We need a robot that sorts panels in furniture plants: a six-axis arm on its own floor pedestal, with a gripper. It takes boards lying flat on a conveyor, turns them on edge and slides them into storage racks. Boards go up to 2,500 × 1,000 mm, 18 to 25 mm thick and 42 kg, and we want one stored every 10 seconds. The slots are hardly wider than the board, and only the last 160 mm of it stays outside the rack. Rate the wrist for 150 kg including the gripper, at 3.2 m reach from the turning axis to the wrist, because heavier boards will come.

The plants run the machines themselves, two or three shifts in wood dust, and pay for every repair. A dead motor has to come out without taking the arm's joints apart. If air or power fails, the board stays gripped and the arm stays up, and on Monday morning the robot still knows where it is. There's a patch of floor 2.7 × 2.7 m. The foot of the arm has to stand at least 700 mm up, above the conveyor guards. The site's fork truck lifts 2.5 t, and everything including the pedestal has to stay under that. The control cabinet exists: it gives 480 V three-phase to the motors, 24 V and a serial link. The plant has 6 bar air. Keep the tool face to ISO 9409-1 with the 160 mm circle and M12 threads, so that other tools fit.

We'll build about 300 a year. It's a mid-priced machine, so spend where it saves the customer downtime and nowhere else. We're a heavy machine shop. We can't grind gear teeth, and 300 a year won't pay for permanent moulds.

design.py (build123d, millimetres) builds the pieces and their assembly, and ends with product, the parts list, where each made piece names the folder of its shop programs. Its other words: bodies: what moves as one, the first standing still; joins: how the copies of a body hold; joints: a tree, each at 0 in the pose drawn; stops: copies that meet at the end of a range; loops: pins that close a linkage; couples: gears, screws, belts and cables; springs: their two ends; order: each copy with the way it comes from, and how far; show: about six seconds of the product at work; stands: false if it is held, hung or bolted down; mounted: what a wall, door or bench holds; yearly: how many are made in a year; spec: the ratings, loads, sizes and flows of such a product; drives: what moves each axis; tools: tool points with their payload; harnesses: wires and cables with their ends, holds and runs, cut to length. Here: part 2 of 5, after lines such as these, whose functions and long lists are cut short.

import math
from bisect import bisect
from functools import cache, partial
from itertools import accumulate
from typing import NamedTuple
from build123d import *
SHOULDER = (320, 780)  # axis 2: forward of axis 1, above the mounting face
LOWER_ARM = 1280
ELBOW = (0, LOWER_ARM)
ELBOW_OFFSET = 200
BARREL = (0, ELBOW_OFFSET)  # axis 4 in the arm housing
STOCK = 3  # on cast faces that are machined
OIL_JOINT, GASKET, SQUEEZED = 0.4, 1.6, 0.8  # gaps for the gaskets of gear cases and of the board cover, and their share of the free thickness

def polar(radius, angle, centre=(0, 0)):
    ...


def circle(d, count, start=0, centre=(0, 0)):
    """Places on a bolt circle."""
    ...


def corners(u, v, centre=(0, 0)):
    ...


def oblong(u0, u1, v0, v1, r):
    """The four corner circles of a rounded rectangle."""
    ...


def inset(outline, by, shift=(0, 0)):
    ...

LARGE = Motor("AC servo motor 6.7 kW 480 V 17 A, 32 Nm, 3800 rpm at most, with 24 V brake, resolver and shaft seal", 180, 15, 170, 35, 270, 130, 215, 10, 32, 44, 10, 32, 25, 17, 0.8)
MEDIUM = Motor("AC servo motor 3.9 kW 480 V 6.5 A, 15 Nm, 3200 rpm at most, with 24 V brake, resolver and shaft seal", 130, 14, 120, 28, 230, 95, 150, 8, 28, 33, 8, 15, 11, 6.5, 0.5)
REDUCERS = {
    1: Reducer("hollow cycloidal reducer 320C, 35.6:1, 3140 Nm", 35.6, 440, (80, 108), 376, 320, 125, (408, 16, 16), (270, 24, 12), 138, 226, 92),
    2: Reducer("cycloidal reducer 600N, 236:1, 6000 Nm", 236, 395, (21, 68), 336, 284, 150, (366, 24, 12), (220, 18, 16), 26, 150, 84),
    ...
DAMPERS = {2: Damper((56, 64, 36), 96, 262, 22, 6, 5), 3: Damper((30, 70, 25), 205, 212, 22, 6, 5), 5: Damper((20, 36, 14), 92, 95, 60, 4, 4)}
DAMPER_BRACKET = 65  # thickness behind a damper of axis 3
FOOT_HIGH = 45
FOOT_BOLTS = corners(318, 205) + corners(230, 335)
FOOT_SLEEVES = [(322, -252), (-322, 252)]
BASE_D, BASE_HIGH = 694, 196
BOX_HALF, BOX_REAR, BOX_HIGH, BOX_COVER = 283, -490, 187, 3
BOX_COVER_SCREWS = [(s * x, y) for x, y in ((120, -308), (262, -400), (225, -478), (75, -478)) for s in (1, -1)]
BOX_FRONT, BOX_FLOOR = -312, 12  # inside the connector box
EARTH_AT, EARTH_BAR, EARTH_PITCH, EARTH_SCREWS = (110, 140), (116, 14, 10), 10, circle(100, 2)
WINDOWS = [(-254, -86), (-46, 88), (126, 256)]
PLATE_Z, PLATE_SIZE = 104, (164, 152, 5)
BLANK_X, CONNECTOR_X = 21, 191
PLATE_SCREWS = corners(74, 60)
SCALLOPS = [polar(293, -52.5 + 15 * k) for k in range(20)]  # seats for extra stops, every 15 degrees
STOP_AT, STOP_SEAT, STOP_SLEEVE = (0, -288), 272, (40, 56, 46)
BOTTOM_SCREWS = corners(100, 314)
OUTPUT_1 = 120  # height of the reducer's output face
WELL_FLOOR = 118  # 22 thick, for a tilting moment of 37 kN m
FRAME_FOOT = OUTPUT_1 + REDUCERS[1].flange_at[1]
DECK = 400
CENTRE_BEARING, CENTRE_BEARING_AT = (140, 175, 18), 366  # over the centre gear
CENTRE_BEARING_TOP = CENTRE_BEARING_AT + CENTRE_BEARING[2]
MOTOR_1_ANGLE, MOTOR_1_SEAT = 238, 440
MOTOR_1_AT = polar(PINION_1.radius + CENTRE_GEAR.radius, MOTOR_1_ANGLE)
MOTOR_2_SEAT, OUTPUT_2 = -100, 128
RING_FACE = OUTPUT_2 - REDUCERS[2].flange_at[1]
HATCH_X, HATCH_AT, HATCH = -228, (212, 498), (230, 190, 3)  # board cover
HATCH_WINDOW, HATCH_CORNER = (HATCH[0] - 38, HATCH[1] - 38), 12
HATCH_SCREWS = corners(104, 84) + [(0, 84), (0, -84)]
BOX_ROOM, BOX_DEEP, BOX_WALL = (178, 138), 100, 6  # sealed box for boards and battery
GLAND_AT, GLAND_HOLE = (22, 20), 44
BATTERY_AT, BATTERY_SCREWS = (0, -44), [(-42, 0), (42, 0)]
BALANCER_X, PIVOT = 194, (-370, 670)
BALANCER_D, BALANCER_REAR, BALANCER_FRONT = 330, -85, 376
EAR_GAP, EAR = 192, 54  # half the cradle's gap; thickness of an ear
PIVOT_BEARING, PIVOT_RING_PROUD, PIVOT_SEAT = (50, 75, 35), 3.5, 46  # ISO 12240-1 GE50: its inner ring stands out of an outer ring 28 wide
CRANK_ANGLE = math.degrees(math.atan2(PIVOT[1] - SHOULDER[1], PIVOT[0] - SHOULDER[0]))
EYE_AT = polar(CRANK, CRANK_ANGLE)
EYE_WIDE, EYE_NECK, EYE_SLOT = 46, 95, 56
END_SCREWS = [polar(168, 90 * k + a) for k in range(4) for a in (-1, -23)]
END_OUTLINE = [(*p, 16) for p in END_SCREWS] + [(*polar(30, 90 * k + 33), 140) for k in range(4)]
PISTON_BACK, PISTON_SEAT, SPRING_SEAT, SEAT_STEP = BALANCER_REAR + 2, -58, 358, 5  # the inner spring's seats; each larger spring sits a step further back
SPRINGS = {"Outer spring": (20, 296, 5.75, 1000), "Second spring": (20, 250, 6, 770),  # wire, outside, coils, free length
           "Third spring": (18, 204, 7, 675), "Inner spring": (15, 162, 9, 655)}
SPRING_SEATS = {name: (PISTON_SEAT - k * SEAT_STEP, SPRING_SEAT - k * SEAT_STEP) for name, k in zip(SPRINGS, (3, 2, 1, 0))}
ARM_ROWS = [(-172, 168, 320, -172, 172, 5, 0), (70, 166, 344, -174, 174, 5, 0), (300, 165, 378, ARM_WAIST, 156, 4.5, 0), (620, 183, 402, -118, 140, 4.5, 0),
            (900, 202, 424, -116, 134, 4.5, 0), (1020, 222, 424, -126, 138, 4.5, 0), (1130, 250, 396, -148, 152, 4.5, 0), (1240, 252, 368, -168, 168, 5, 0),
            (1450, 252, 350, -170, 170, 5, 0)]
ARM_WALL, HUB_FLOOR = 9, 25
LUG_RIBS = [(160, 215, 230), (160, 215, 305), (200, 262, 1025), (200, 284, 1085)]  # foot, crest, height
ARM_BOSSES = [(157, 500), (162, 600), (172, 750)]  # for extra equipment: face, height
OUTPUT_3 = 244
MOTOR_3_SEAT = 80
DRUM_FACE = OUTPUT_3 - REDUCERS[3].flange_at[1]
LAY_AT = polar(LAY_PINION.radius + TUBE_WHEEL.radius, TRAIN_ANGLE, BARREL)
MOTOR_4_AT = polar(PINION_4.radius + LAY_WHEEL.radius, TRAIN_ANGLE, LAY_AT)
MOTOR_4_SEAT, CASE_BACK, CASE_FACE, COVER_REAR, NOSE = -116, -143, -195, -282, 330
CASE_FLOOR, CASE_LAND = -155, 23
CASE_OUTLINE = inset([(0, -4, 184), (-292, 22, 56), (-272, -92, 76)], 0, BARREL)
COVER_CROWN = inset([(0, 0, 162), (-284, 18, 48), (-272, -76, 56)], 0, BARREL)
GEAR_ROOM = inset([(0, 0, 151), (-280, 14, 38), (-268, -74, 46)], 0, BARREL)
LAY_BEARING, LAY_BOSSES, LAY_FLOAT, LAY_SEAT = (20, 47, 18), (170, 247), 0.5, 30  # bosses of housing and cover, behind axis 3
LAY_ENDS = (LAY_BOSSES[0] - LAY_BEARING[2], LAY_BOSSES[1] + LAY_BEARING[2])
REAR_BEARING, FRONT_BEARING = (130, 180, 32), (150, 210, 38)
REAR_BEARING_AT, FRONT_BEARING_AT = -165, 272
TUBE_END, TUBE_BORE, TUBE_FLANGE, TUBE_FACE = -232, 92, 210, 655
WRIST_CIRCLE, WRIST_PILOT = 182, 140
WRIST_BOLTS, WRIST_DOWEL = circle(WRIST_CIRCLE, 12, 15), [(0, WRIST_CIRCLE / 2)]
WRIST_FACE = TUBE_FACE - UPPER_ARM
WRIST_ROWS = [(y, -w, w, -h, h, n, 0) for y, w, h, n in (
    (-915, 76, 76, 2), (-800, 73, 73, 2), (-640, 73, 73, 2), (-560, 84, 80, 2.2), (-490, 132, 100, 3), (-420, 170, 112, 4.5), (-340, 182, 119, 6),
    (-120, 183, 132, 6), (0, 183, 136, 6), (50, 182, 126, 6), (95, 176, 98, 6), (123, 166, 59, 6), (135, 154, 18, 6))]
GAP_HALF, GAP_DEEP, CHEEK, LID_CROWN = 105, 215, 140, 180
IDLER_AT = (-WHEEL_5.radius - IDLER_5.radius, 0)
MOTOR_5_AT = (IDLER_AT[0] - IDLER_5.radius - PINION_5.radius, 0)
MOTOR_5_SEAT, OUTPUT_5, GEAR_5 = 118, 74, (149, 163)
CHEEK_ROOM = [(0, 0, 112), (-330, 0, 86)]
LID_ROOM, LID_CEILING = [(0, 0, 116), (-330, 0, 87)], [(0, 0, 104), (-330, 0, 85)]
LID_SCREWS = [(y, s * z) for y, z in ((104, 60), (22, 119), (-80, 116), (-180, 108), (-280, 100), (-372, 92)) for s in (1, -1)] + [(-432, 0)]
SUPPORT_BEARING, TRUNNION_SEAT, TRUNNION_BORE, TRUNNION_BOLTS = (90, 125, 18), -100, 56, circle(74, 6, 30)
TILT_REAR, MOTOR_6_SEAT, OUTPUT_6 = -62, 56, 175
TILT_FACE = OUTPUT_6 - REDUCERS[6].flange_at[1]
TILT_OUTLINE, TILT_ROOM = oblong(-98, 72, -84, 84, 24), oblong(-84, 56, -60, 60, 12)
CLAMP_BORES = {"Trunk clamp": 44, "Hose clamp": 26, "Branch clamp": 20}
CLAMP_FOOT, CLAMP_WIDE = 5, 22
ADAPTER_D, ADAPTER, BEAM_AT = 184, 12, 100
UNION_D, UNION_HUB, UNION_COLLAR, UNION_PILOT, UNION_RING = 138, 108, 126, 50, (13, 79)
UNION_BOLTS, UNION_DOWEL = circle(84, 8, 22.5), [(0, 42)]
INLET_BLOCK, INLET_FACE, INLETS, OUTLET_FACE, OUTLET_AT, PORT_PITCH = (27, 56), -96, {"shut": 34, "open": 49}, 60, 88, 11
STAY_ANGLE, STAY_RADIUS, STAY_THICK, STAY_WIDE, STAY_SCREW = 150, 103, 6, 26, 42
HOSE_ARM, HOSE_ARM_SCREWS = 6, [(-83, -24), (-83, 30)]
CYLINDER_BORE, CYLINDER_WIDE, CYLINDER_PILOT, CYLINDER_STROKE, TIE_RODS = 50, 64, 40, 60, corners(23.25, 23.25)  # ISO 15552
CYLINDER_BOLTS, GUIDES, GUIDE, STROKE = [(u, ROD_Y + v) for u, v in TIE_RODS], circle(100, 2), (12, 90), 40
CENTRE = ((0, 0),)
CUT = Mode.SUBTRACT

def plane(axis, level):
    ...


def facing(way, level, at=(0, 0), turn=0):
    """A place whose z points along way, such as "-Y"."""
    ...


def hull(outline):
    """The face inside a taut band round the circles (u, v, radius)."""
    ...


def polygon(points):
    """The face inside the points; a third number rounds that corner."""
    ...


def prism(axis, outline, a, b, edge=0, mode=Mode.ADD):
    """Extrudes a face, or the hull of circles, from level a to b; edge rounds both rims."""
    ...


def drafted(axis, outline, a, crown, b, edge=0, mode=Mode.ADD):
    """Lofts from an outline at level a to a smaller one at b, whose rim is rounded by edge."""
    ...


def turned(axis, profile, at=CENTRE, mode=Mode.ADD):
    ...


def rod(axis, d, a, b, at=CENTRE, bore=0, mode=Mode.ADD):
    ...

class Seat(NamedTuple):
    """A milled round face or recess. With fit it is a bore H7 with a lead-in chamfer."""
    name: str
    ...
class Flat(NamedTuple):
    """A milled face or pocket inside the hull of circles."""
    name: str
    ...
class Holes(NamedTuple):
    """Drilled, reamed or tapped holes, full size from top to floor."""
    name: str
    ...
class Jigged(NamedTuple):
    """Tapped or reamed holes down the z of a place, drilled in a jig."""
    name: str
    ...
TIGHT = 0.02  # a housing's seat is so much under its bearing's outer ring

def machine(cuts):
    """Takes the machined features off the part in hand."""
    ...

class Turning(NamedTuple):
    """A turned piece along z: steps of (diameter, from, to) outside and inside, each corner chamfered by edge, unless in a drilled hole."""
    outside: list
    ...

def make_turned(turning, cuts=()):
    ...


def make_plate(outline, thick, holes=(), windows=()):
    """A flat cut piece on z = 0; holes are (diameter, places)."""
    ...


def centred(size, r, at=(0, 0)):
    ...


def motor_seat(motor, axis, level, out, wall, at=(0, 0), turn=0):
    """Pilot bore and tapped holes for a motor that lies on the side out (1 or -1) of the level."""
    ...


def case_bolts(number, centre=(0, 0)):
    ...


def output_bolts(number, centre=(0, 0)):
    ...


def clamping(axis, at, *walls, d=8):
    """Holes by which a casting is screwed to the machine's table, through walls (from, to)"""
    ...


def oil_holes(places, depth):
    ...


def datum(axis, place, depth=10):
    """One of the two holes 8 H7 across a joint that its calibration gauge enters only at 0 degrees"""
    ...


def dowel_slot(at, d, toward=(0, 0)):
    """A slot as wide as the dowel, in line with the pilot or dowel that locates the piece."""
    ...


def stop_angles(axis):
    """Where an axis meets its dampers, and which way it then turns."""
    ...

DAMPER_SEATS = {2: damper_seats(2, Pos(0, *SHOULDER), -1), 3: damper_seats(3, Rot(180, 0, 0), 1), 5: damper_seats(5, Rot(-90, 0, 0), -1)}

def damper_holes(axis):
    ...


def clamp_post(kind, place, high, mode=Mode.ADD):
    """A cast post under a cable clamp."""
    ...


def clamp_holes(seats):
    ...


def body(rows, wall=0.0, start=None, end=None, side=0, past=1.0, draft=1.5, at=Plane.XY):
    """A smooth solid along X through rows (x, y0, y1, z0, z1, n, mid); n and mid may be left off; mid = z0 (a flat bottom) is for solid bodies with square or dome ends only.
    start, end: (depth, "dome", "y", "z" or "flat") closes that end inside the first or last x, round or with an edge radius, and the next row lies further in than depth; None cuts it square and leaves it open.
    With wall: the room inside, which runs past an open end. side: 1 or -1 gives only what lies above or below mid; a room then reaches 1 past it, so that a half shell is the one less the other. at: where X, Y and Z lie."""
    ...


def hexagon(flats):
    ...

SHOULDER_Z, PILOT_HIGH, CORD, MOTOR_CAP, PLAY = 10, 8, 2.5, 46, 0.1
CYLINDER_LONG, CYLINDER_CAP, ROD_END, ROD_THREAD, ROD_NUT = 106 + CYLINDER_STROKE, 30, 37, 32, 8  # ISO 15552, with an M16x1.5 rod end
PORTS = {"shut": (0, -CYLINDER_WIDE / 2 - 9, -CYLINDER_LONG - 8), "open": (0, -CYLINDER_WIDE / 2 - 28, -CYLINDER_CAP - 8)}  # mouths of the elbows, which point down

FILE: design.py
def make_cylinder():
    """End caps, tie rods and elbows. The lower elbow has a check valve, which keeps the grip if a hose or the supply fails;
    pressure on the other port lifts it through the pilot pipe."""
    levels = {"shut": CYLINDER_CAP / 2 - CYLINDER_LONG, "open": -CYLINDER_CAP / 2}
    with BuildPart() as cylinder:
        for port, z in levels.items():
            _, y, mouth = PORTS[port]
            prism("Z", centred((CYLINDER_WIDE, CYLINDER_WIDE), 6), z - CYLINDER_CAP / 2, z + CYLINDER_CAP / 2, 1)
            rod("Y", 15, y - 8, -CYLINDER_WIDE / 2, [(0, z)])
            rod("Z", 11, mouth, z, [(0, y)])
        rod("Z", 4, *levels.values(), [PORTS["shut"][:2]])
        rod("Z", 8, *levels.values(), TIE_RODS)
        turned("Z", Turning([(CYLINDER_PILOT - PLAY, -1, 28)], edge=1).profile)
        rod("Z", 20 + PLAY, -CYLINDER_CAP, 28, mode=CUT)
        rod("Z", 8, -18, 0, TIE_RODS, mode=CUT)
        rod("Z", 12, -CYLINDER_LONG, 4 - CYLINDER_LONG, TIE_RODS, mode=CUT)
    return cylinder.part


def make_cylinder_barrel():
    with BuildPart() as barrel:
        rod("Z", CYLINDER_BORE + 5, CYLINDER_CAP - CYLINDER_LONG, -CYLINDER_CAP, bore=CYLINDER_BORE)
    return barrel.part


def make_cylinder_rod():
    crown = -CYLINDER_CAP - CYLINDER_STROKE
    return make_turned(Turning([(CYLINDER_BORE - PLAY, CYLINDER_CAP - CYLINDER_LONG, crown), (20, crown, ROD_END), (16, ROD_END, ROD_END + ROD_THREAD)]))


def make_rod_nut():
    return make_plate(hexagon(24), ROD_NUT, [(16, CENTRE)])


def make_guide_rod():
    """ISO 7379, its shoulder on z = 0."""
    d, length = GUIDE
    with BuildPart() as guide:
        turned("Z", Turning([(10, -16, 0), (d - 0.05, 0, length), (18, length, length + 9)], edge=0.3).profile)
        prism("Z", hexagon(6), length + 4, length + 9, mode=CUT)
    return guide.part


JAW_BUSH = Turning([(22, -3, 0), (16.04, 0, 17)], [(GUIDE[0] + 0.1, -3, 17)])


def make_union_rotor():
    """Its twelve passages, their seals and its two bearings are not drawn"""
    with BuildPart() as rotor:
        turned("Z", Turning([(UNION_PILOT - 0.04, ADAPTER - 6, ADAPTER), (UNION_HUB, ADAPTER, UNION_RING[1] + PLAY), (UNION_COLLAR, UNION_RING[1] + PLAY, BEAM_AT),
                             (UNION_PILOT - 0.04, BEAM_AT, BEAM_AT + 6)], [(30, ADAPTER - 6, BEAM_AT + 6)]).profile)
        prism("Z", centred((2 * OUTLET_FACE, 6 * PORT_PITCH + 2), 2), UNION_RING[1] + 2, BEAM_AT - 3)
        rod("Z", UNION_HUB + 8, UNION_RING[0] + 4, UNION_RING[0] + 10, bore=UNION_HUB - 2)  # it locates the stator
        rod("Z", 11, ADAPTER, BEAM_AT, UNION_BOLTS, mode=CUT)
        for a, b in ((ADAPTER, ADAPTER + 11), (BEAM_AT - 11, BEAM_AT)):
            prism("Z", dowel_slot(UNION_DOWEL[0], 8), a, b, mode=CUT)
    return rotor.part


STAY_SEAT = Rot(0, 0, STAY_ANGLE) * facing("+X", STAY_RADIUS, (0, STAY_SCREW))


def make_union_stator():
    lug = [tuple((STAY_SEAT * Pos(u, 0, w)).position)[:2] for u, w in ((-STAY_WIDE / 2, -45), (-STAY_WIDE / 2, 0), (STAY_WIDE / 2, 0))]
    with BuildPart() as stator:
        turned("Z", Turning([(UNION_D, *UNION_RING)], edge=1).profile)
        prism("Z", polygon([*lug, (INLET_FACE, lug[-1][1] - 1), (INLET_FACE, -38, 3), (-50, -38)]), *INLET_BLOCK)
        rod("Z", UNION_HUB + PLAY, *UNION_RING, mode=CUT)
        rod("Z", UNION_HUB + 8 + PLAY, UNION_RING[0] + 4 - PLAY, UNION_RING[0] + 10 + PLAY, mode=CUT)
        rod("Z", 6, INLET_BLOCK[1] - 12, INLET_BLOCK[1], HOSE_ARM_SCREWS, mode=CUT)
        with Locations(STAY_SEAT):
            rod("Z", 6, -15, 0, mode=CUT)
    return stator.part


def make_parallel_key():
    with BuildPart() as parallel_key:
        prism("X", KEYSEAT, LAY_SEAT / 2 - 4, LAY_SEAT / 2 + 3)
    return parallel_key.part


# ================================================================ base
@cache
def base_outside():
    with BuildPart() as base:
        turned("Z", [(0, -STOCK), (BASE_D + 6, -STOCK), (BASE_D, 116, 22), (512, BASE_HIGH, 12), (0, BASE_HIGH)])
        box = polygon([(BOX_REAR, 4), (-236, 4), (-236, 130), (-282, BOX_HIGH, 30), (BOX_REAR, BOX_HIGH)])
        hood = Solid.extrude(plane("X", -BOX_HALF) * box, (2 * BOX_HALF, 0, 0))
        add(hood.fillet(10, [e for e in hood.edges() if abs(e.center().X) > 1 and e.center().Z > 125]))
        for sx, sy in corners(1, 1):
            foot = [(sx * x, sy * y, r) for x, y, r in ((322, 185, 38), (334, 296, 26), (228, 296, 38), (225, 200, 40))]
            drafted("Z", inset(foot, -1.5), -STOCK, foot, FOOT_HIGH, 5)
            toe = [(sx * FOOT_BOLTS[4][0], sy * y, 33) for y in (FOOT_BOLTS[4][1], 270)]
            drafted("Z", inset(toe, -1.5), -STOCK, toe, FOOT_HIGH, 5)
            cheek = [(sx * 345, sy * 146, 14), (sx * 290, sy * 146, 20)]
            drafted("Z", inset(cheek, -3), -STOCK, cheek, 112, 10)
        turned("Z", [(0, 112), (60, 112, 8), (70, BASE_HIGH + 4), (0, BASE_HIGH + 4)], SCALLOPS, CUT)
        turned("Z", [(0, 150), (75, 150), (70, STOP_SEAT + STOCK, 6), (0, STOP_SEAT + STOCK)], [STOP_AT])
        drafted("Z", oblong(-108, -34, -296, -262, 8), 150, oblong(-105, -37, -293, -265, 6), 278, 4)  # calibration post
        drafted("Z", oblong(-50, 0, -294, -268, 4), 150, oblong(-50, 0, -291, -271, 4), 266)  # rib that backs the stop boss
    return base.part


@cache
def base_room():
    """Reducer well, cable room and connector box."""
    with BuildPart() as room:
        turned("Z", [(0, -40), (628, -40), (628, 16, 6), (674, 22, 8), (674, 96, 16), (104, 96),
                     (104, OUTPUT_1 + 4), (344, OUTPUT_1 + 4), (364, WELL_FLOOR, 6), (484, WELL_FLOOR, 8), (488, BASE_HIGH + 40), (0, BASE_HIGH + 40)])
        with BuildPart():
            prism("X", oblong(BOX_REAR + 11, BOX_FRONT, BOX_FLOOR, BOX_HIGH - 8, 12), 9 - BOX_HALF, BOX_HALF - 9)
            prism("Y", oblong(-180, 180, BOX_FLOOR + 1, 92, 12), -400, -240)
            prism("Z", oblong(-246, 246, BOX_REAR + 24, -328, 20), BOX_HIGH - 30, BOX_HIGH + 1)  # under the box cover
            for x, y in FOOT_BOLTS[6:]:
                prism("Z", [(x, y, 40), (1.2 * x, y, 40)], 0, FOOT_HIGH, mode=CUT)
            rod("Z", 60, FOOT_HIGH, BOX_HIGH + 1, FOOT_BOLTS[6:])  # a socket comes down on the rear bolts
        for left, right in WINDOWS:
            prism("Y", oblong(left, right, 37, 172, 8), BOX_REAR - 40, BOX_REAR + 30)
    return room.part


BASE_CLAMPS = {"foot": ("Trunk clamp", facing("+Z", BOX_FLOOR, (0, -338), 90))}
BASE_CUTS = [
    Flat("mounting face", "Z", oblong(-375, 375, -382, 382, 40), -STOCK, 0),
    Seat("screw seats", "Z", 22, 95, 97, output_bolts(1)),
    Seat("centre tube shoulder", "Z", 124, 95, 97),
    Holes("bottom cover screws", "Z", 6, 0, 12, BOTTOM_SCREWS, "tap"),
    *(Seat("sleeve seat", "Z", 25, 0, 14, [at], True) for at in FOOT_SLEEVES),
    *clamping("Z", circle(430, 8, 22.5), (WELL_FLOOR, 95)),  # they drain the well
    Seat("reducer pilot", "Z", REDUCERS[1].carrier, OUTPUT_1 + 4, OUTPUT_1, fit=True),
    Seat("centre tube seat", "Z", 112, OUTPUT_1, 94, fit=True),
    Seat("stop boss", "Z", 72, STOP_SEAT + STOCK, STOP_SEAT, [STOP_AT]),
    Seat("stop pin seat", "Z", STOP_SLEEVE[0], STOP_SEAT, STOP_SEAT - 50, [STOP_AT], True),
    Holes("stop pin screw", "Z", 10, STOP_SEAT - 50, STOP_SEAT - 74, [STOP_AT], "tap"),
    Holes("reducer screws", "Z", 13.5, OUTPUT_1, 94, output_bolts(1)),
    Holes("foot bolts", "Z", 25, 0, FOOT_HIGH + 2, FOOT_BOLTS),
    Holes("sleeve bores", "Z", 20, 0, FOOT_HIGH + 2, corners(322, 252)),
    Holes("lifting holes", "Z", 20, 0, FOOT_HIGH + 6, corners(326, 296), "tap"),
    Holes("extra stops", "Z", 12, 112, 92, SCALLOPS, "tap"),
    Holes("earth bar screws", "Y", 6, BOX_FRONT, BOX_FRONT + 14, [(EARTH_AT[0] + u, EARTH_AT[1]) for u, _ in EARTH_SCREWS], "tap"),
    Holes("box cover screws", "Z", 5, BOX_HIGH, BOX_HIGH - 11, BOX_COVER_SCREWS, "tap"),
    *clamp_holes(BASE_CLAMPS),
    datum(1, facing("-Y", -294, (MOTOR_1_AT[0], 250))),
    Holes("plate screws", "Y", 5, BOX_REAR, BOX_REAR + 14, [(x + u, PLATE_Z + v) for x in (BLANK_X, CONNECTOR_X) for u, v in PLATE_SCREWS], "tap"),
]


def make_casting(outside, room, cuts):
    with BuildPart() as casting:
        add(outside)
        add(room, mode=CUT)
        machine(cuts)
    return casting.part


def make_base():
    return make_casting(base_outside(), base_room(), BASE_CUTS)


# ================================================================ frame
TOWER = Plane((0, 0, 0), x_dir=(0, 0, 1), z_dir=(-1, 0, 0))  # rows: height, rear, front, right, left (both as -x), fullness, parting
TOWER_ROWS = [(290, 70, 190, -100, 110, 3, 0), (400, 76, 322, -104, 212, 5.5, 0), (480, 80, 384, -84, 219, 6, 0), (575, 86, 446, -56, 219, 6, 0),
              (720, 100, 520, -48, 160, 6, 0), (880, 132, 500, -44, 92, 6, 0)]
EAR_OUTSIDE = BALANCER_X + EAR_GAP + EAR + 2
EAR_SCREWS = [(EAR_OUTSIDE, polar(66, 180, PIVOT)), (EAR_OUTSIDE - 3, polar(66, 275, PIVOT))]  # they guard the threads for the balancer's lifting tackle
FRAME_CLAMPS = {"tower": ("Trunk clamp", facing("-X", 25, (150, 520))), "shoulder": ("Trunk clamp", facing("+Z", 452, (150, 285)))}
FRAME_DRAIN = facing("-X", -222, (0, 257))
FRAME_PLUGS = [facing("+Z", MOTOR_1_SEAT, polar(102, MOTOR_1_ANGLE - 90, MOTOR_1_AT)), *(facing("-X", MOTOR_2_SEAT, p) for p in circle(212, 2, 90, SHOULDER))]


@cache
def cradle():
    """The yoke that carries the balancer."""
    with BuildPart() as yoke:
        inner, outer = EAR_GAP - 2, EAR_GAP + EAR + 2
        prism("Y", [(BALANCER_X, 662, outer), (BALANCER_X, 800, outer)], -480, 0)
        prism("Y", [(BALANCER_X, 644, inner), (BALANCER_X, 900, inner)], -480, 0, mode=CUT)
        prism("X", [(*PIVOT, 86), (-130, 420, 84)], -100, 500, mode=Mode.INTERSECT)
        fillet([e for e in yoke.edges() if e.geom_type != GeomType.LINE or abs(e.tangent_at(0.5).Z) > 0.1], 9)
        with BuildPart():
            drafted("Z", oblong(50, 345, -305, -100, 50), 500, oblong(20, 185, -150, -10, 45), 300)
            rod("Y", 2 * inner + 16, -480, 0, [(BALANCER_X, 644)], mode=CUT)
        turned("Z", [(0, MOTOR_1_SEAT - 1), (256, MOTOR_1_SEAT - 1), (288, 555), (288, 900), (0, 900)], [MOTOR_1_AT], CUT)
        seat, at = EAR_SCREWS[1]
        turned("X", [(0, seat - 12), (22, seat - 12), (19, seat), (0, seat)], [at])  # pad for the lower screw, where the ear curves away
    return yoke.part


@cache
def frame_outside():
    with BuildPart() as frame:
        turned("Z", [(0, FRAME_FOOT - STOCK), (444, FRAME_FOOT - STOCK), (444, 275, 60), (484, 335, 14), (484, 362, 14), (410, DECK, 30), (0, DECK)])
        add(body(TOWER_ROWS, at=TOWER))
        turned("X", [(0, MOTOR_2_SEAT - STOCK), (262, MOTOR_2_SEAT - STOCK), (268, -78, 6), (340, -78, 20), (380, 5, 10), (478, 5, 8), (482, RING_FACE + STOCK),
                     (0, RING_FACE + STOCK)], [SHOULDER])
        turned("X", [(0, MOTOR_2_SEAT - STOCK), (256, MOTOR_2_SEAT - STOCK), (290, -240), (0, -240)], [SHOULDER], CUT)
        turned("Z", [(0, 300), (130, 300), (196, 342), (250, 366, 14), (246, MOTOR_1_SEAT + STOCK), (0, MOTOR_1_SEAT + STOCK)], [MOTOR_1_AT])
        rod("Z", 160, DECK - 10, MOTOR_1_SEAT + STOCK)
        add(cradle())
        prism("X", centred((HATCH[0] + 4, HATCH[1] + 4), 14, HATCH_AT), HATCH_X - STOCK, -110)
        for seat in DAMPER_SEATS[2]:
            with Locations(seat):
                down = 1 if seat.y_axis.direction.dot(seat.position - Vector(0, *SHOULDER)) < 0 else -1
                prism("X", polygon([(40 * down, 0), (-36 * down, 0), (-32 * down, -40, 20), (50 * down, -110), (80 * down, -90)]), -88, -42)
                prism("Y", polygon([(-52, 0), (29, 0), (29, -30, 10), (-52, -58)]), -33, 33)
        prism("Z", oblong(-30, 40, -236, -170, 6), 372, 412, 3)  # ledge over the stop pin
        prism("X", polygon([(200, 286), (306, 286, 6), (306, 326, 6), (250, 390), (200, 390)]), -18, 18)  # meets the stop pin
        prism("Y", polygon([(60, 452), (166, 452), (166, 430, 8), (60, 400)]), 243, 327)  # clamp shelf
    return frame.part


@cache
def frame_room():
    """Oil rooms of axes 1 and 2, cable room and the pocket under the cradle."""
    with BuildPart() as room:
        add(body(TOWER_ROWS, 11, at=TOWER))
        prism("X", centred(HATCH_WINDOW, HATCH_CORNER - 2, HATCH_AT), HATCH_X - 40, -100)
        prism("Y", oblong(-150, 36, 452, 580, 30), 60, 128)
        prism("X", oblong(226, 335, 454, 545, 36), 0, 130)
        clamp_post(*FRAME_CLAMPS["tower"], 70, CUT)
        rod("Z", 900, 200, DECK + 2, mode=CUT)
        turned("X", [(0, -250), (320, -250), (284, -92), (336, -70), (376, 9), (440, 9), (440, 130), (0, 130)], [SHOULDER], CUT)
        rod("Z", 1400, 740, 900, mode=CUT)
        turned("Z", [(0, 180), (370, 180), (370, 266), (422, 272, 14), (466, 352, 10), (400, DECK - 12, 20), (120, DECK - 12), (120, 480), (0, 480)])
        turned("Z", [(0, 318), (110, 318), (214, 376, 8), (214, 400, 8), (124, 404), (124, 480), (0, 480)], [MOTOR_1_AT])
        rod("Z", CENTRE_BEARING[1] + 26, CENTRE_BEARING_AT - 2, DECK + 10, bore=CENTRE_BEARING[1] - 2 * STOCK, mode=CUT)  # boss for the bearing and the seal
        rod("Z", CENTRE_BEARING[1], CENTRE_BEARING_TOP - STOCK, DECK + 10, bore=120, mode=CUT)
        turned("X", [(0, -140), (124, -140), (124, -64), (304, -64, 14), (330, -30), (330, 100), (0, 100)], [SHOULDER])
        rod("X", 62, BALANCER_X + EAR_GAP - 12, BALANCER_X + EAR_GAP + EAR + 12, [PIVOT])
        with BuildPart():
            drafted("Z", oblong(84, 300, -232, -122, 38), 500, oblong(56, 180, -152, -56, 32), 335)
            turned("Z", [(0, 280), (448, 280), (488, 340), (488, 364), (412, DECK + 2), (0, DECK + 2)], mode=CUT)
    return room.part


EAR_FACES = [(BALANCER_X + side * (EAR_GAP + EAR), side) for side in (-1, 1)]
DATUM_2 = 226  # above axis 2
FRAME_CUTS = [
    Seat("reducer face", "Z", 456, FRAME_FOOT - STOCK, FRAME_FOOT),
    Seat("reducer pilot", "Z", REDUCERS[1].body, FRAME_FOOT, FRAME_FOOT + 22, fit=True),
    Holes("reducer screws", "Z", 16, FRAME_FOOT, FRAME_FOOT + 27, case_bolts(1), "tap"),
    Seat("motor face", "Z", 249, MOTOR_1_SEAT + STOCK, MOTOR_1_SEAT, [MOTOR_1_AT]),
    *motor_seat(LARGE, "Z", MOTOR_1_SEAT, 1, 40, MOTOR_1_AT, MOTOR_1_ANGLE),
    Seat("centre gear bearing seat", "Z", CENTRE_BEARING[1] - TIGHT, CENTRE_BEARING_AT - 2, CENTRE_BEARING_TOP, fit=True),
    Seat("inner ring relief", "Z", 160, CENTRE_BEARING_TOP, CENTRE_BEARING_TOP + 2),
    Seat("seal seat", "Z", 130, CENTRE_BEARING_TOP + 2, DECK + 1, fit=True),
    Seat("reducer face", "X", 420, RING_FACE + STOCK, RING_FACE, [SHOULDER]),
    Seat("reducer pilot", "X", REDUCERS[2].body, RING_FACE, -24, [SHOULDER], True),
    Holes("reducer screws", "X", 12, RING_FACE, RING_FACE - 28, case_bolts(2, SHOULDER), "tap"),
    Seat("motor face", "X", 250, MOTOR_2_SEAT - STOCK, MOTOR_2_SEAT, [SHOULDER]),
    *motor_seat(LARGE, "X", MOTOR_2_SEAT, -1, 38, SHOULDER),
    Flat("cover face", "X", centred((HATCH[0] + 10, HATCH[1] + 10), 14, HATCH_AT), HATCH_X - STOCK, HATCH_X),
    Holes("cover screws", "X", 6, HATCH_X, HATCH_X + 14, [(HATCH_AT[0] + u, HATCH_AT[1] + v) for u, v in HATCH_SCREWS], "tap"),
    *(cut for x, side in EAR_FACES for cut in (
        Seat("ear face", "X", 110, x + 2 * side, x, [PIVOT]),
        Seat("pivot bearing seat", "X", 75 - TIGHT, x, x - side * PIVOT_SEAT, [PIVOT], True),
        Seat("shaft passage", "X", 66, x - side * PIVOT_SEAT, x - side * 58, [PIVOT]))),
    *damper_holes(2),
    *(Jigged("tackle screw", facing("+X", *seat), 10, 20) for seat in EAR_SCREWS),
    datum(1, facing("-Y", MOTOR_1_AT[1] - 124, (MOTOR_1_AT[0], 420))), datum(2, facing("+X", RING_FACE + STOCK, polar(DATUM_2, 90, SHOULDER)), 60),
    *oil_holes([*FRAME_PLUGS, FRAME_DRAIN], 44),
    *clamp_holes(FRAME_CLAMPS),
    *clamping("Z", [(130, -250), (270, -230), (320, -110), (125, 255), (125, 315)], (508, 414)), *clamping("Z", [(30, 600)], (738, 670)),
    *clamping("X", [polar(228, angle, SHOULDER) for angle in (-45, 45, 135)], (RING_FACE + STOCK, 4)),
    *clamping("X", [(215, 475)], (88, 72)), *clamping("X", [(-250, 540)], (-25, 40), (413, 348)),
]


def make_frame():
    return make_casting(frame_outside(), frame_room(), FRAME_CUTS)


# ================================================================ board box: z runs into the frame from its gasket
@cache
def board_box_outside():
    room, back = centred(BOX_ROOM, 6), BOX_DEEP + BOX_WALL
    with BuildPart() as box:
        drafted("Z", centred(HATCH, HATCH_CORNER), -2, inset(centred(HATCH, HATCH_CORNER), 0.3), BOX_WALL)
        drafted("Z", inset(room, -5), 0, inset(room, -3), back, 4)
        turned("Z", [(0, BOX_DEEP), (20, BOX_DEEP), (16, back + 8), (0, back + 8)], BATTERY_HOLES)
    return box.part


@cache
def board_box_room():
    with BuildPart() as room:
        drafted("Z", centred(BOX_ROOM, 6), -6, inset(centred(BOX_ROOM, 6), 2), BOX_DEEP, 3)
    return room.part


BATTERY_HOLES = [(BATTERY_AT[0] + u, BATTERY_AT[1] + v) for u, v in BATTERY_SCREWS]
BOARD_BOX_CUTS = [Flat("joint face", "Z", inset(centred(HATCH, HATCH_CORNER), -3), -2, 0), Seat("gland hole", "Z", GLAND_HOLE, BOX_DEEP, BOX_DEEP + BOX_WALL + 1, [GLAND_AT]),
                  Holes("screw holes", "Z", 6.6, 0, BOX_WALL + 1, HATCH_SCREWS), Jigged("battery screws", facing("-Z", BOX_DEEP, BATTERY_AT), 5, 9, BATTERY_SCREWS)]


def make_board_box():
    return make_casting(board_box_outside(), board_box_room(), BOARD_BOX_CUTS)


# ================================================================ lower arm
UPRIGHT = Plane((0, 0, 0), x_dir=(0, 0, 1), z_dir=(0, 1, 0))
EYE_FACES = (BALANCER_X - EYE_SLOT / 2, BALANCER_X + EYE_SLOT / 2)
EYE_BOSS = 268
ARM_EARTH = facing("+X", OUTPUT_2 + HUB_FLOOR, (-76, 0))
LOWER_ARM_CLAMPS = {"hub": ("Trunk clamp", facing("+X", 292, (0, 30), 90) * Rot(0, 12, 0)), "head": ("Trunk clamp", facing("+X", 372, ELBOW, 90) * Rot(0, -30, 0))}


@cache
def lower_arm_outside():
    with BuildPart() as arm:
        add(body(ARM_ROWS, start=(172, "y"), end=(170, "y"), at=UPRIGHT))
        turned("X", [(0, OUTPUT_2 - 7), (306, OUTPUT_2 - 7), (310, 150), (328, 200), (0, 200)])
        turned("X", [(0, OUTPUT_3 - 7), (330, OUTPUT_3 - 7), (330, 280), (0, 280)], [ELBOW])
        rod("X", 130, 300, 400, [ELBOW])  # for the clamp's post
        prism("X", [(*EYE_AT, 48), (-60, -10, 110)], OUTPUT_2 + 2, EYE_BOSS + STOCK, 6)
        rod("X", 86, EYE_BOSS + STOCK, 400, [EYE_AT], mode=CUT)
        sweep_of_rod = [(*EYE_AT, 63), *((*polar(260, CRANK_ANGLE + a, EYE_AT), 50) for a in (-84, 10, 103))]
        prism("X", sweep_of_rod[:3], *EYE_FACES, mode=CUT)
        prism("X", [sweep_of_rod[0], *sweep_of_rod[2:]], *EYE_FACES, mode=CUT)
        prism("Y", polygon([(200, 205), (70, 210, 6), (70, 300, 14), (200, 420)]), -DAMPERS[2].lug, DAMPERS[2].lug)  # meets the dampers of axis 2
        prism("Y", polygon([(262, 1104), (190, 1104, 4), (190, 1030, 8), (222, 985), (262, 985)]), -DAMPERS[3].lug, DAMPERS[3].lug)  # and those of axis 3
        for face, z in ARM_BOSSES:
            turned("X", [(0, face), (32, face, 5), (44, face + 26), (0, face + 26)], [(0, z)])
        for face, centre in ((OUTPUT_2, (0, 0)), (OUTPUT_3, ELBOW)):
            turned("X", [(0, face - 7), (150, face - 7), (146, face + 6, 3), (0, face + 6)], [centre], CUT)
    return arm.part


@cache
def lower_arm_room():
    """The hollow, the two screw bowls and the cable's ways in and out."""
    with BuildPart() as room:
        add(body([(150, 166, 356, -134, 168, 4.8, 0), (240, 165, 368, -116, 161, 4.6, 0), *ARM_ROWS[2:6], (1130, 263, *ARM_ROWS[6][2:]), (1225, 264, 370, -163, 163, 5, 0)],
                 ARM_WALL, start=(30, "flat"), end=(30, "flat"), at=UPRIGHT))
        for floor, d, flare, centre in ((OUTPUT_2, 262, [(264, 232, 20), (292, 262, 20), (296, 440)], (0, 0)), (OUTPUT_3, 270, [(280, 440)], ELBOW)):
            turned("X", [(0, floor + HUB_FLOOR + STOCK), (d, floor + HUB_FLOOR + STOCK, 6), *flare, (0, 440)], [centre])
        prism("Z", oblong(200, 325, -62, 62, 30), 90, 210)
        prism("X", oblong(-44, 44, 1085, 1230, 40), 300, 440)
        for foot, crest, z in LUG_RIBS:
            prism("Y", [(foot, z, 8), (crest, z, 5)], -160, 160, mode=CUT)  # ribs behind the lugs
        with BuildPart(mode=CUT):
            for (kind, place), foot in zip(LOWER_ARM_CLAMPS.values(), (facing("+X", 150, (0, 20), 90), facing("+X", 265, ELBOW, 90))):
                top = centred((CLAMP_WIDE + 4, CLAMP_BORES[kind] + 42), 8)
                loft([foot * hull(inset(top, -4)), place * hull(top)])
    return room.part


LOWER_ARM_CUTS = [
    *(cut for number, face, centre, d in ((2, OUTPUT_2, (0, 0), 312), (3, OUTPUT_3, ELBOW, 336)) for cut in (
        Seat("hub rim", "X", d, face - 7, face - 4, [centre]),
        Seat("reducer pilot", "X", REDUCERS[number].carrier, face - 4, face, [centre], True),
        Holes("reducer screws", "X", 17.5, face, face + HUB_FLOOR + 4, output_bolts(number, centre)),
        Seat("screw seats", "X", 28, face + HUB_FLOOR + STOCK, face + HUB_FLOOR, output_bolts(number, centre)),
        *clamping("X", corners(35, 50, centre), (face + 6, face + HUB_FLOOR + 4)))),
    Seat("eye boss", "X", 64, EYE_BOSS + STOCK, EYE_BOSS, [EYE_AT]),
    Seat("front shaft seat", "X", 50, EYE_BOSS, EYE_FACES[1] - 2, [EYE_AT], True),
    Seat("spacer face", "X", 48, EYE_FACES[0] + 2, EYE_FACES[0] - 1, [EYE_AT]),
    Seat("front shaft socket", "X", 40, EYE_FACES[0] - 1, EYE_FACES[0] - 10, [EYE_AT], True),
    Holes("front shaft screw", "X", 16, OUTPUT_2 + 2, EYE_FACES[0] - 5, [EYE_AT], "tap"),
    *clamp_holes(LOWER_ARM_CLAMPS),
    Flat("earth seat", "X", [(ARM_EARTH.position.Y, z, 12) for z in (0, 36)], OUTPUT_2 + HUB_FLOOR + STOCK, OUTPUT_2 + HUB_FLOOR), Jigged("earth screw", ARM_EARTH, 6, 13),
    *(Jigged("equipment screw", facing("-X", face, (0, z)), 10, 16) for face, z in ARM_BOSSES),
    datum(2, facing("-X", 70, (0, DATUM_2))), datum(3, facing("-Y", -165, (OUTPUT_3 + 2, LOWER_ARM))),
]


def make_lower_arm():
    return make_casting(lower_arm_outside(), lower_arm_room(), LOWER_ARM_CUTS)


# ================================================================ balancer housing: along y from its pivot
@cache
def balancer_housing_outside():
    with BuildPart() as housing:
        turned("Y", [(0, BALANCER_REAR), (BALANCER_D, BALANCER_REAR), (BALANCER_D, BALANCER_FRONT - 2, 26), (170, BALANCER_FRONT - 2), (160, BALANCER_FRONT + STOCK),
                     (0, BALANCER_FRONT + STOCK)])
        prism("Y", END_OUTLINE, BALANCER_REAR - STOCK, BALANCER_REAR + 38)
        turned("X", [(0, -EAR_GAP + 5), (96, -EAR_GAP + 5), (130, -145), (130, 145), (96, EAR_GAP - 5), (0, EAR_GAP - 5)])
    return housing.part


@cache
def balancer_housing_room():
    with BuildPart() as room:
        steps = [(SPRINGS[name][1] + 3, seat - drop) for name, (_, seat) in list(SPRING_SEATS.items())[1:] for drop in (SEAT_STEP, 0)]  # each centres its spring
        turned("Y", [(0, BALANCER_REAR - 40), (306, BALANCER_REAR - 40), (306, steps[0][1], 4), *steps, (94, SPRING_SEAT), (94, BALANCER_FRONT + 40), (0, BALANCER_FRONT + 40)])
    return room.part


PIVOT_FACE = EAR_GAP - 8
PIVOT_RING_AT = EAR_GAP + EAR - PIVOT_SEAT - PIVOT_RING_PROUD
PIVOT_COLLAR = PIVOT_RING_AT + PIVOT_BEARING[2]
GUIDE_SCREWS = circle(128, 6)
GREASE_PLUG = facing("+Z", BALANCER_D / 2, (0, 150))
FRONT_CLAMPING, BARREL_CLAMPING = circle(224, 4, 45), [(100, -70), (330, -70), (330, -20)]
BALANCER_PLUGS = [*(facing("+Y", BALANCER_FRONT - 9, at) for at in FRONT_CLAMPING),
                  *(facing(way, s * (math.sqrt(159 ** 2 - z ** 2) - 3), (y, z)) for way, s in (("+X", 1), ("-X", -1)) for y, z in BARREL_CLAMPING)]

BALANCER_HOUSING_CUTS = [
    Seat("end face", "Y", 380, BALANCER_REAR - STOCK, BALANCER_REAR),
    Holes("end plate screws", "Y", 12, BALANCER_REAR, BALANCER_REAR + 26, END_SCREWS, "tap"),
    Seat("guide face", "Y", 176, BALANCER_FRONT + STOCK, BALANCER_FRONT),
    Seat("guide seat", "Y", 100, BALANCER_FRONT, SPRING_SEAT - 2, fit=True),
    Holes("guide screws", "Y", 8, BALANCER_FRONT, SPRING_SEAT - 3, GUIDE_SCREWS, "tap"),
    *(cut for s in (-1, 1) for cut in (
        Seat("pivot face", "X", 106, s * (PIVOT_FACE + STOCK), s * PIVOT_FACE),
        Seat("pivot socket", "X", 50, s * PIVOT_FACE, s * (PIVOT_FACE - 12), fit=True),
        Holes("pivot screw", "X", 16, s * (PIVOT_FACE - 12), s * 148, kind="tap"))),
    *clamping("Y", FRONT_CLAMPING, (BALANCER_FRONT, SPRING_SEAT - 2 * SEAT_STEP - 1)), *clamping("X", BARREL_CLAMPING, (166, 130), (-166, -130)),
    *oil_holes([GREASE_PLUG], 16),
]


def make_balancer_housing():
    return make_casting(balancer_housing_outside(), balancer_housing_room(), BALANCER_HOUSING_CUTS)


# ================================================================ arm housing and gear cover
def spaced(outline, count, out=0):
    """Places at even steps round an outline, that far outside it."""
    rim = hull(outline).outer_wire()
    places = (rim.position_at(k / count) + out * rim.tangent_at(k / count).cross(Vector(0, 0, 1)) for k in range(count))
    return [(round(p.X), round(p.Y)) for p in places]


COVER_SCREWS, COVER_RECESSES = (spaced(inset(CASE_OUTLINE, 12), 14, out) for out in (0, 4))
COVER_DOWELS = spaced(inset(CASE_OUTLINE, 12), 28)[3::14]
CASE_CLAMPING = [(108, 291), (-100, 318), (-230, 255), (-240, 68), (-20, 56)]  # in the gear case's floor
CASE_PLUGS = [facing("-Y", CASE_BACK - 3, at) for at in CASE_CLAMPING]
BRACKET_SEAT, BRACKET_Y, BRACKET_THICK = 334, 200, 12
BRACKET_SCREWS = corners(22, 28, (30, BRACKET_Y))
BRACKET_CLAMPS = {name: ("Trunk clamp", facing("+Z", BRACKET_SEAT + BRACKET_THICK, (x, BRACKET_Y))) for name, x in (("elbow", 170), ("barrel", -35))}
HOUSING_CLAMPS = {"gear case": ("Branch clamp", facing("-Z", 16, (-186, -176), 90)), "hose top": ("Hose clamp", facing("-X", -150, (290, 190), -50))}
HOUSING_PLUGS = [facing("-X", MOTOR_3_SEAT + 5, p) for p in ((0, -106), (-101, -30))]
COVER_PLUGS_AT = [(40, 84), (-270, 222)]
COVER_THREADS = [(0, 82), (-108, 182)]  # for a cable guide
COVER_PLUGS = [facing("-Y", COVER_REAR + 1, p) for p in COVER_PLUGS_AT]


@cache
def arm_housing_outside():
    with BuildPart() as housing:
        turned("Y", [(0, -160), (250, -160), (232, -90, 80), (232, 190, 80), (256, 245, 40), (252, NOSE + STOCK, 8), (0, NOSE + STOCK)], [BARREL])
        drafted("Y", CASE_OUTLINE, CASE_FACE - STOCK, inset(CASE_OUTLINE, 4), CASE_BACK, 14)
        prism("Y", centred((138, 138), 16, MOTOR_4_AT), -160, MOTOR_4_SEAT + STOCK)
        prism("X", [(0, 0, 150), (200, 190, 70), (-80, 190, 76)], MOTOR_3_SEAT + 6, 124, 12)
        prism("X", oblong(-112, 112, -200, 109, 12), -140, MOTOR_3_SEAT + 4, mode=CUT)
        turned("X", [(0, MOTOR_3_SEAT + 4), (270, MOTOR_3_SEAT + 4, 10), (336, 122, 24), (340, DRUM_FACE + STOCK), (0, DRUM_FACE + STOCK)])
        prism("X", centred((180, 180), 16), MOTOR_3_SEAT - STOCK, 100)
        drafted("Z", oblong(-70, 70, 146, 254, 16), 280, oblong(-66, 66, 150, 250, 14), BRACKET_SEAT, 4)  # equipment pad
        for angle, way in stop_angles(3):
            with Locations(Rot(angle, 0, 0)):  # damper brackets
                prism("Y", polygon([(100, -120), (DRUM_FACE - 1, -120), (DRUM_FACE - 1, -176), (221, -176, 3), (221, -248, 3), (180, -248, 20), (100, -185)]),
                      way * DAMPERS[3].offset, way * (DAMPERS[3].offset + DAMPER_BRACKET))
        clamp_post(*HOUSING_CLAMPS["gear case"], 20)
        clamp_post(*HOUSING_CLAMPS["hose top"], 40)
    return housing.part


@cache
def arm_housing_room():
    """Oil rooms of axes 3 and 4."""
    with BuildPart() as room:
        prism("Y", inset(CASE_OUTLINE, CASE_LAND), CASE_FACE - 40, CASE_FLOOR)
        rod("Y", 214, -LAY_BOSSES[0], 0, [BARREL], mode=CUT)
        prism("Y", [(*LAY_AT, 38), (-90, 184, 38)], -LAY_BOSSES[0], 0, mode=CUT)
        rod("Y", MEDIUM.pilot - 2 * STOCK, -180, MOTOR_4_SEAT + 40, [MOTOR_4_AT])
        with BuildPart():
            turned("Y", [(0, -220), (174, -220), (174, -136), (164, -136), (164, -115), (204, -90), (204, 230), (192, 245), (192, 275), (204, 275), (204, NOSE + 40),
                         (0, NOSE + 40)], [BARREL])
            prism("X", oblong(-124, 124, -200, 120, 20), -140, 140, mode=CUT)
        turned("X", [(0, 50), (124, 50), (124, 108), (250, 108, 10), (280, 130), (280, 220), (0, 220)])
    return room.part


ARM_HOUSING_CUTS = [
    Seat("reducer face", "X", 346, DRUM_FACE + STOCK, DRUM_FACE),
    Seat("reducer pilot", "X", REDUCERS[3].body, DRUM_FACE, 138, fit=True),
    Holes("reducer screws", "X", 12, DRUM_FACE, DRUM_FACE - 27, case_bolts(3), "tap"),
    Flat("motor face", "X", centred((184, 184), 12), MOTOR_3_SEAT - STOCK, MOTOR_3_SEAT),
    *motor_seat(LARGE, "X", MOTOR_3_SEAT, -1, 25),
    Flat("cover face", "Y", inset(CASE_OUTLINE, -3), CASE_FACE - STOCK, CASE_FACE),
    Seat("rear bearing seat", "Y", REAR_BEARING[1] - TIGHT, -LAY_BOSSES[0], REAR_BEARING_AT + REAR_BEARING[2], [BARREL], True),
    Seat("layshaft bearing seat", "Y", LAY_BEARING[1] - TIGHT, -LAY_BOSSES[0], -LAY_ENDS[0], [LAY_AT], True),
    Seat("layshaft relief", "Y", 42, -LAY_ENDS[0], 1 - LAY_ENDS[0], [LAY_AT]),
    Holes("cover screws", "Y", 8, CASE_FACE, CASE_FACE + 20, COVER_SCREWS, "tap"),
    Holes("cover dowels", "Y", 6, CASE_FACE, CASE_FACE + 10, COVER_DOWELS, "ream"),
    Seat("nose", "Y", 260, NOSE + STOCK, NOSE, [BARREL]),
    Seat("front bearing seat", "Y", FRONT_BEARING[1] - TIGHT, NOSE, FRONT_BEARING_AT, [BARREL], True),
    Flat("motor face", "Y", centred((142, 142), 14, MOTOR_4_AT), MOTOR_4_SEAT + STOCK, MOTOR_4_SEAT),
    *motor_seat(MEDIUM, "Y", MOTOR_4_SEAT, 1, 25, MOTOR_4_AT),
    Seat("plug seats", "X", 20, MOTOR_3_SEAT + 3, MOTOR_3_SEAT + 5, [(p.position.Y, p.position.Z) for p in HOUSING_PLUGS]),
    *oil_holes(HOUSING_PLUGS, 28),
    Jigged("bracket screws", facing("+Z", BRACKET_SEAT), 8, 16, BRACKET_SCREWS),
    *clamp_holes(HOUSING_CLAMPS),
    *clamping("X", [(165, 73), (183, 66), (194, 78)], (124, 84)), *clamping("X", [(158, 323), (BRACKET_Y, 323)], (68, -1), (-68, 1)),
    *clamping("Y", CASE_CLAMPING, (CASE_FLOOR, CASE_BACK + 1)),
    *damper_holes(3),
    datum(3, facing("-Y", -170, (DRUM_FACE - 15, 0))), datum(4, facing("+Z", ELBOW_OFFSET + 127, (0, NOSE - 20))),
]


def make_arm_housing():
    return make_casting(arm_housing_outside(), arm_housing_room(), ARM_HOUSING_CUTS)


@cache
def gear_cover_outside():
    with BuildPart() as cover:
        drafted("Y", CASE_OUTLINE, CASE_FACE + STOCK, COVER_CROWN, COVER_REAR, 20)
    return cover.part


@cache
def gear_cover_room():
    with BuildPart() as room:
        drafted("Y", inset(GEAR_ROOM, -3), CASE_FACE + 10, GEAR_ROOM, COVER_REAR + 8, 12)
        turned("Y", [(0, -248), (184, -248), (190, COVER_REAR), (0, COVER_REAR)], [BARREL], CUT)
        turned("Y", [(0, -LAY_BOSSES[1]), (76, -LAY_BOSSES[1]), (80, COVER_REAR), (0, COVER_REAR)], [LAY_AT], CUT)
        turned("Y", [(0, -268), (26, -268), (30, COVER_REAR), (0, COVER_REAR)], COVER_PLUGS_AT + COVER_THREADS, CUT)
        turned("Y", [(0, -230), (112, -230), (112, -273, 6), (176, COVER_REAR), (176, COVER_REAR - 20), (0, COVER_REAR - 20)], [BARREL])  # cable funnel
    return room.part


GEAR_COVER_CUTS = [
    Flat("joint face", "Y", inset(CASE_OUTLINE, -3), CASE_FACE + STOCK, CASE_FACE - OIL_JOINT),
    Seat("seal seat", "Y", 165, -248, -261, [BARREL], True),
    Seat("hub relief", "Y", 146, -261, -267, [BARREL]),
    Seat("layshaft bearing seat", "Y", LAY_BEARING[1], -LAY_BOSSES[1], -LAY_ENDS[1] - LAY_FLOAT, [LAY_AT], True),
    Seat("layshaft relief", "Y", 42, -LAY_ENDS[1] - LAY_FLOAT, -LAY_ENDS[1] - 2, [LAY_AT]),
    Jigged("guide screws", facing("-Y", COVER_REAR), 6, 8, COVER_THREADS),
    Seat("screw recesses", "Y", 25, COVER_REAR, CASE_FACE - 14, COVER_RECESSES),
    Holes("screw holes", "Y", 9, CASE_FACE, CASE_FACE - 18, COVER_SCREWS),
    Holes("dowel", "Y", 6, CASE_FACE, CASE_FACE - 10, COVER_DOWELS[:1], "ream"),
    Flat("dowel slot", "Y", dowel_slot(COVER_DOWELS[1], 6, COVER_DOWELS[0]), CASE_FACE, CASE_FACE - 9),
    Seat("plug seats", "Y", 20, COVER_REAR, COVER_REAR + 1, COVER_PLUGS_AT),
    *oil_holes(COVER_PLUGS, 17),
]


def make_gear_cover():
    return make_casting(gear_cover_outside(), gear_cover_room(), GEAR_COVER_CUTS)


# ================================================================ wrist fork and its lids
FORWARD = Plane((0, 0, 0), x_dir=(0, 1, 0), z_dir=(0, 0, 1))


@cache
def wrist_skin():
    return body(WRIST_ROWS, at=FORWARD)


@cache
def wrist_fork_outside():
    with BuildPart() as fork:
        add(wrist_skin())
        Box(2 * (CHEEK + STOCK), 2000, 400, mode=Mode.INTERSECT)
        turned("Y", [(0, WRIST_FACE - STOCK), (TUBE_FLANGE, WRIST_FACE - STOCK), (TUBE_FLANGE, WRIST_FACE + 36, 6), (164, WRIST_FACE + 40, 14), (138, WRIST_FACE + 90),
                     (0, WRIST_FACE + 90)])
        prism("Z", oblong(-GAP_HALF, GAP_HALF, -GAP_DEEP, 200, 24), -150, 150, mode=CUT)
        edges = sorted(((seat * Pos(0, s * 21, 0)).position for seat in DAMPER_SEATS[5] for s in (1, -1)), key=lambda p: p.Z)
        prism("X", polygon([*((p.Y, p.Z) for p in edges), (-152, 22, 8), (-152, -22, 8)]), OUTPUT_5 + 8, GAP_HALF + 2)  # carries the dampers
    return fork.part


@cache
def wrist_fork_room():
    """Neck, motor room, cable channel on the left and bores for reducer and motor on the right."""
    with BuildPart() as room:
        add(body(WRIST_ROWS[1:8], 10, at=FORWARD))
        prism("Z", oblong(-122, MOTOR_5_SEAT - STOCK, -900, -GAP_DEEP - 10, 10), -150, 150, mode=Mode.INTERSECT)
        rod("Y", 122, WRIST_FACE - 40, -780)
        prism("X", oblong(-408, -GAP_DEEP - 11, -84, 84, 30), -CHEEK - 40, -110)
        with BuildPart():
            prism("X", CHEEK_ROOM, -CHEEK - 40, -GAP_HALF - 13)
            rod("X", 150, -128, 0, mode=CUT)
        rod("X", 114, -CHEEK, -GAP_HALF + 10)
        rod("X", REDUCERS[5].body - 2 * STOCK, GAP_HALF - 10, CHEEK + 40)
        rod("X", MEDIUM.pilot - 2 * STOCK, 100, CHEEK + 40, [MOTOR_5_AT])
    return room.part


FLANGE_5 = OUTPUT_5 + REDUCERS[5].flange_at[0]
CHEEK_FACE = [(0, 0, 141), (-370, 0, 124)]
WRIST_CLAMPS = {"cheek": ("Branch clamp", facing("-X", -GAP_HALF - 13, (-180, 38)))}
LID_PLUGS = [facing("+X", LID_CROWN - 1, (y, 0)) for y in (-40, -260)]
NECK_CLAMPING, GAP_CLAMPING = [(-820, 0), (-600, 30), (-600, -30)], circle(100, 4, 45)
FORK_PLUGS = [*(facing(way, 62 * s, at) for way, s in (("+X", 1), ("-X", -1)) for at in NECK_CLAMPING), *(facing("+Y", -GAP_DEEP - 7, at) for at in GAP_CLAMPING)]
WRIST_FORK_CUTS = [
    Seat("tube face", "Y", TUBE_FLANGE + 6, WRIST_FACE - STOCK, WRIST_FACE),
    Seat("tube pilot", "Y", WRIST_PILOT, WRIST_FACE, WRIST_FACE + 7, fit=True),
    Holes("tube screws", "Y", 12, WRIST_FACE, WRIST_FACE + 25, WRIST_BOLTS, "tap"),
    Flat("dowel slot", "Y", dowel_slot(WRIST_DOWEL[0], 10), WRIST_FACE, WRIST_FACE + 14),
    *(cut for s in (-1, 1) for cut in (
        Flat("lid face", "X", CHEEK_FACE, s * (CHEEK + STOCK), s * CHEEK),
        Holes("lid screws", "X", 6, s * CHEEK, s * (CHEEK - 13), LID_SCREWS, "tap"))),
    Seat("reducer recess", "X", REDUCERS[5].flange + 2, CHEEK, FLANGE_5),
    Seat("reducer pilot", "X", REDUCERS[5].body, FLANGE_5, GAP_HALF - 1, fit=True),
    Holes("reducer screws", "X", 8, FLANGE_5, GAP_HALF - 3, case_bolts(5), "tap"),
    Seat("idler pin socket", "X", 20, CHEEK, CHEEK - 8, [IDLER_AT], True),
    Holes("idler screw", "X", 8, CHEEK - 8, CHEEK - 25, [IDLER_AT], "tap"),
    Seat("motor pilot", "X", MEDIUM.pilot, CHEEK, MOTOR_5_SEAT - 4, [MOTOR_5_AT], True),
    Flat("motor face", "X", centred((132, 132), 14, MOTOR_5_AT), MOTOR_5_SEAT - STOCK - 1, MOTOR_5_SEAT),
    Holes("motor screws", "X", 8, CHEEK, MOTOR_5_SEAT - 6, circle(MEDIUM.bolts, 4, 45, MOTOR_5_AT), "tap"),
    Seat("support bearing seat", "X", SUPPORT_BEARING[1] - TIGHT, -128, -109, fit=True),
    *clamp_holes(WRIST_CLAMPS),
    *damper_holes(5),
    datum(5, facing("+Z", 135, (-124, 0))),
    *clamping("X", NECK_CLAMPING, (75, 54), (-75, -54)), *clamping("Y", GAP_CLAMPING, (-GAP_DEEP, -GAP_DEEP - 11)),
]


def make_wrist_fork():
    return make_casting(wrist_fork_outside(), wrist_fork_room(), WRIST_FORK_CUTS)


@cache
def lid_outside(side):
    with BuildPart() as lid:
        add(wrist_skin())
        prism("X", oblong(-600, 200, -200, 200, 10), side * (CHEEK - 2), side * LID_CROWN, mode=Mode.INTERSECT)
    return lid.part


@cache
def lid_room(side):
    with BuildPart() as room:
        drafted("X", LID_ROOM, side * (CHEEK - 10), LID_CEILING, side * 168, 4)
    return room.part


LID_RECESSES = [polar(6, math.degrees(math.atan2(z, y - min(max(y, CHEEK_ROOM[1][0]), 0))), (y, z)) for y, z in LID_SCREWS]


def lid_cuts(side):
    return [Flat("joint face", "X", CHEEK_FACE, side * (CHEEK - 2), side * (CHEEK + OIL_JOINT)),
            Seat("screw recesses", "X", 24, side * LID_CROWN, side * (CHEEK + 10), LID_RECESSES),
            Holes("screw holes", "X", 6.6, side * CHEEK, side * (CHEEK + 12), LID_SCREWS)]


CABLE_LID_CUTS = lid_cuts(-1)
GEAR_LID_CUTS = [*lid_cuts(1), Seat("plug seats", "X", 20, LID_CROWN, LID_CROWN - 1, [(p.position.Y, 0) for p in LID_PLUGS]),
                 *oil_holes(LID_PLUGS, 15)]


def make_gear_lid():
    return make_casting(lid_outside(1), lid_room(1), GEAR_LID_CUTS)


def make_cable_lid():
    return make_casting(lid_outside(-1), lid_room(-1), CABLE_LID_CUTS)


# ================================================================ tilt housing and motor cap
@cache
def tilt_housing_outside():
    with BuildPart() as housing:
        prism("Y", TILT_OUTLINE, TILT_REAR - STOCK, 74)
        turned("Y", [(0, 60), (140, 60), (150, 83), (190, 85, 5), (190, TILT_FACE + STOCK), (0, TILT_FACE + STOCK)])
        drafted("Y", oblong(-96, 70, -82, 82, 24), 74, oblong(-70, 62, -66, 66, 30), 92)
        prism("Z", oblong(40, GAP_HALF - 3, 66, TILT_FACE - 1, 3), -DAMPERS[5].lug, DAMPERS[5].lug)  # meets the dampers
        rod("X", REDUCERS[5].body + 6, OUTPUT_5 - 2, CHEEK, mode=CUT)
        rod("X", 120, 0, OUTPUT_5 + STOCK)
        rod("X", 110, TRUNNION_SEAT - 4, 0)
    return housing.part


@cache
def tilt_housing_room():
    with BuildPart() as room:
        prism("Y", TILT_ROOM, TILT_REAR - 40, MOTOR_6_SEAT - STOCK)
        prism("Y", oblong(-80, 50, -74, 74, 14), TILT_REAR + 20, MOTOR_6_SEAT - 8, 6)
        turned("Y", [(0, 0), (64, 0), (64, 80), (120, 80, 6), (142, 104), (142, TILT_FACE + 40), (0, TILT_FACE + 40)])
        rod("X", TRUNNION_BORE, TRUNNION_SEAT - 40, 0)
    return room.part


TILT_PLUG, TILT_CLAMPING, TILT_END_CLAMPING = facing("+Z", 95, (0, 97)), corners(35, 62), corners(87, 66)[1:3]
TILT_HOLE_PLUGS = [*(facing(way, level, at) for way, level in (("+X", 65), ("-X", -91)) for at in TILT_CLAMPING), *(facing("+Y", 67, at) for at in TILT_END_CLAMPING)]
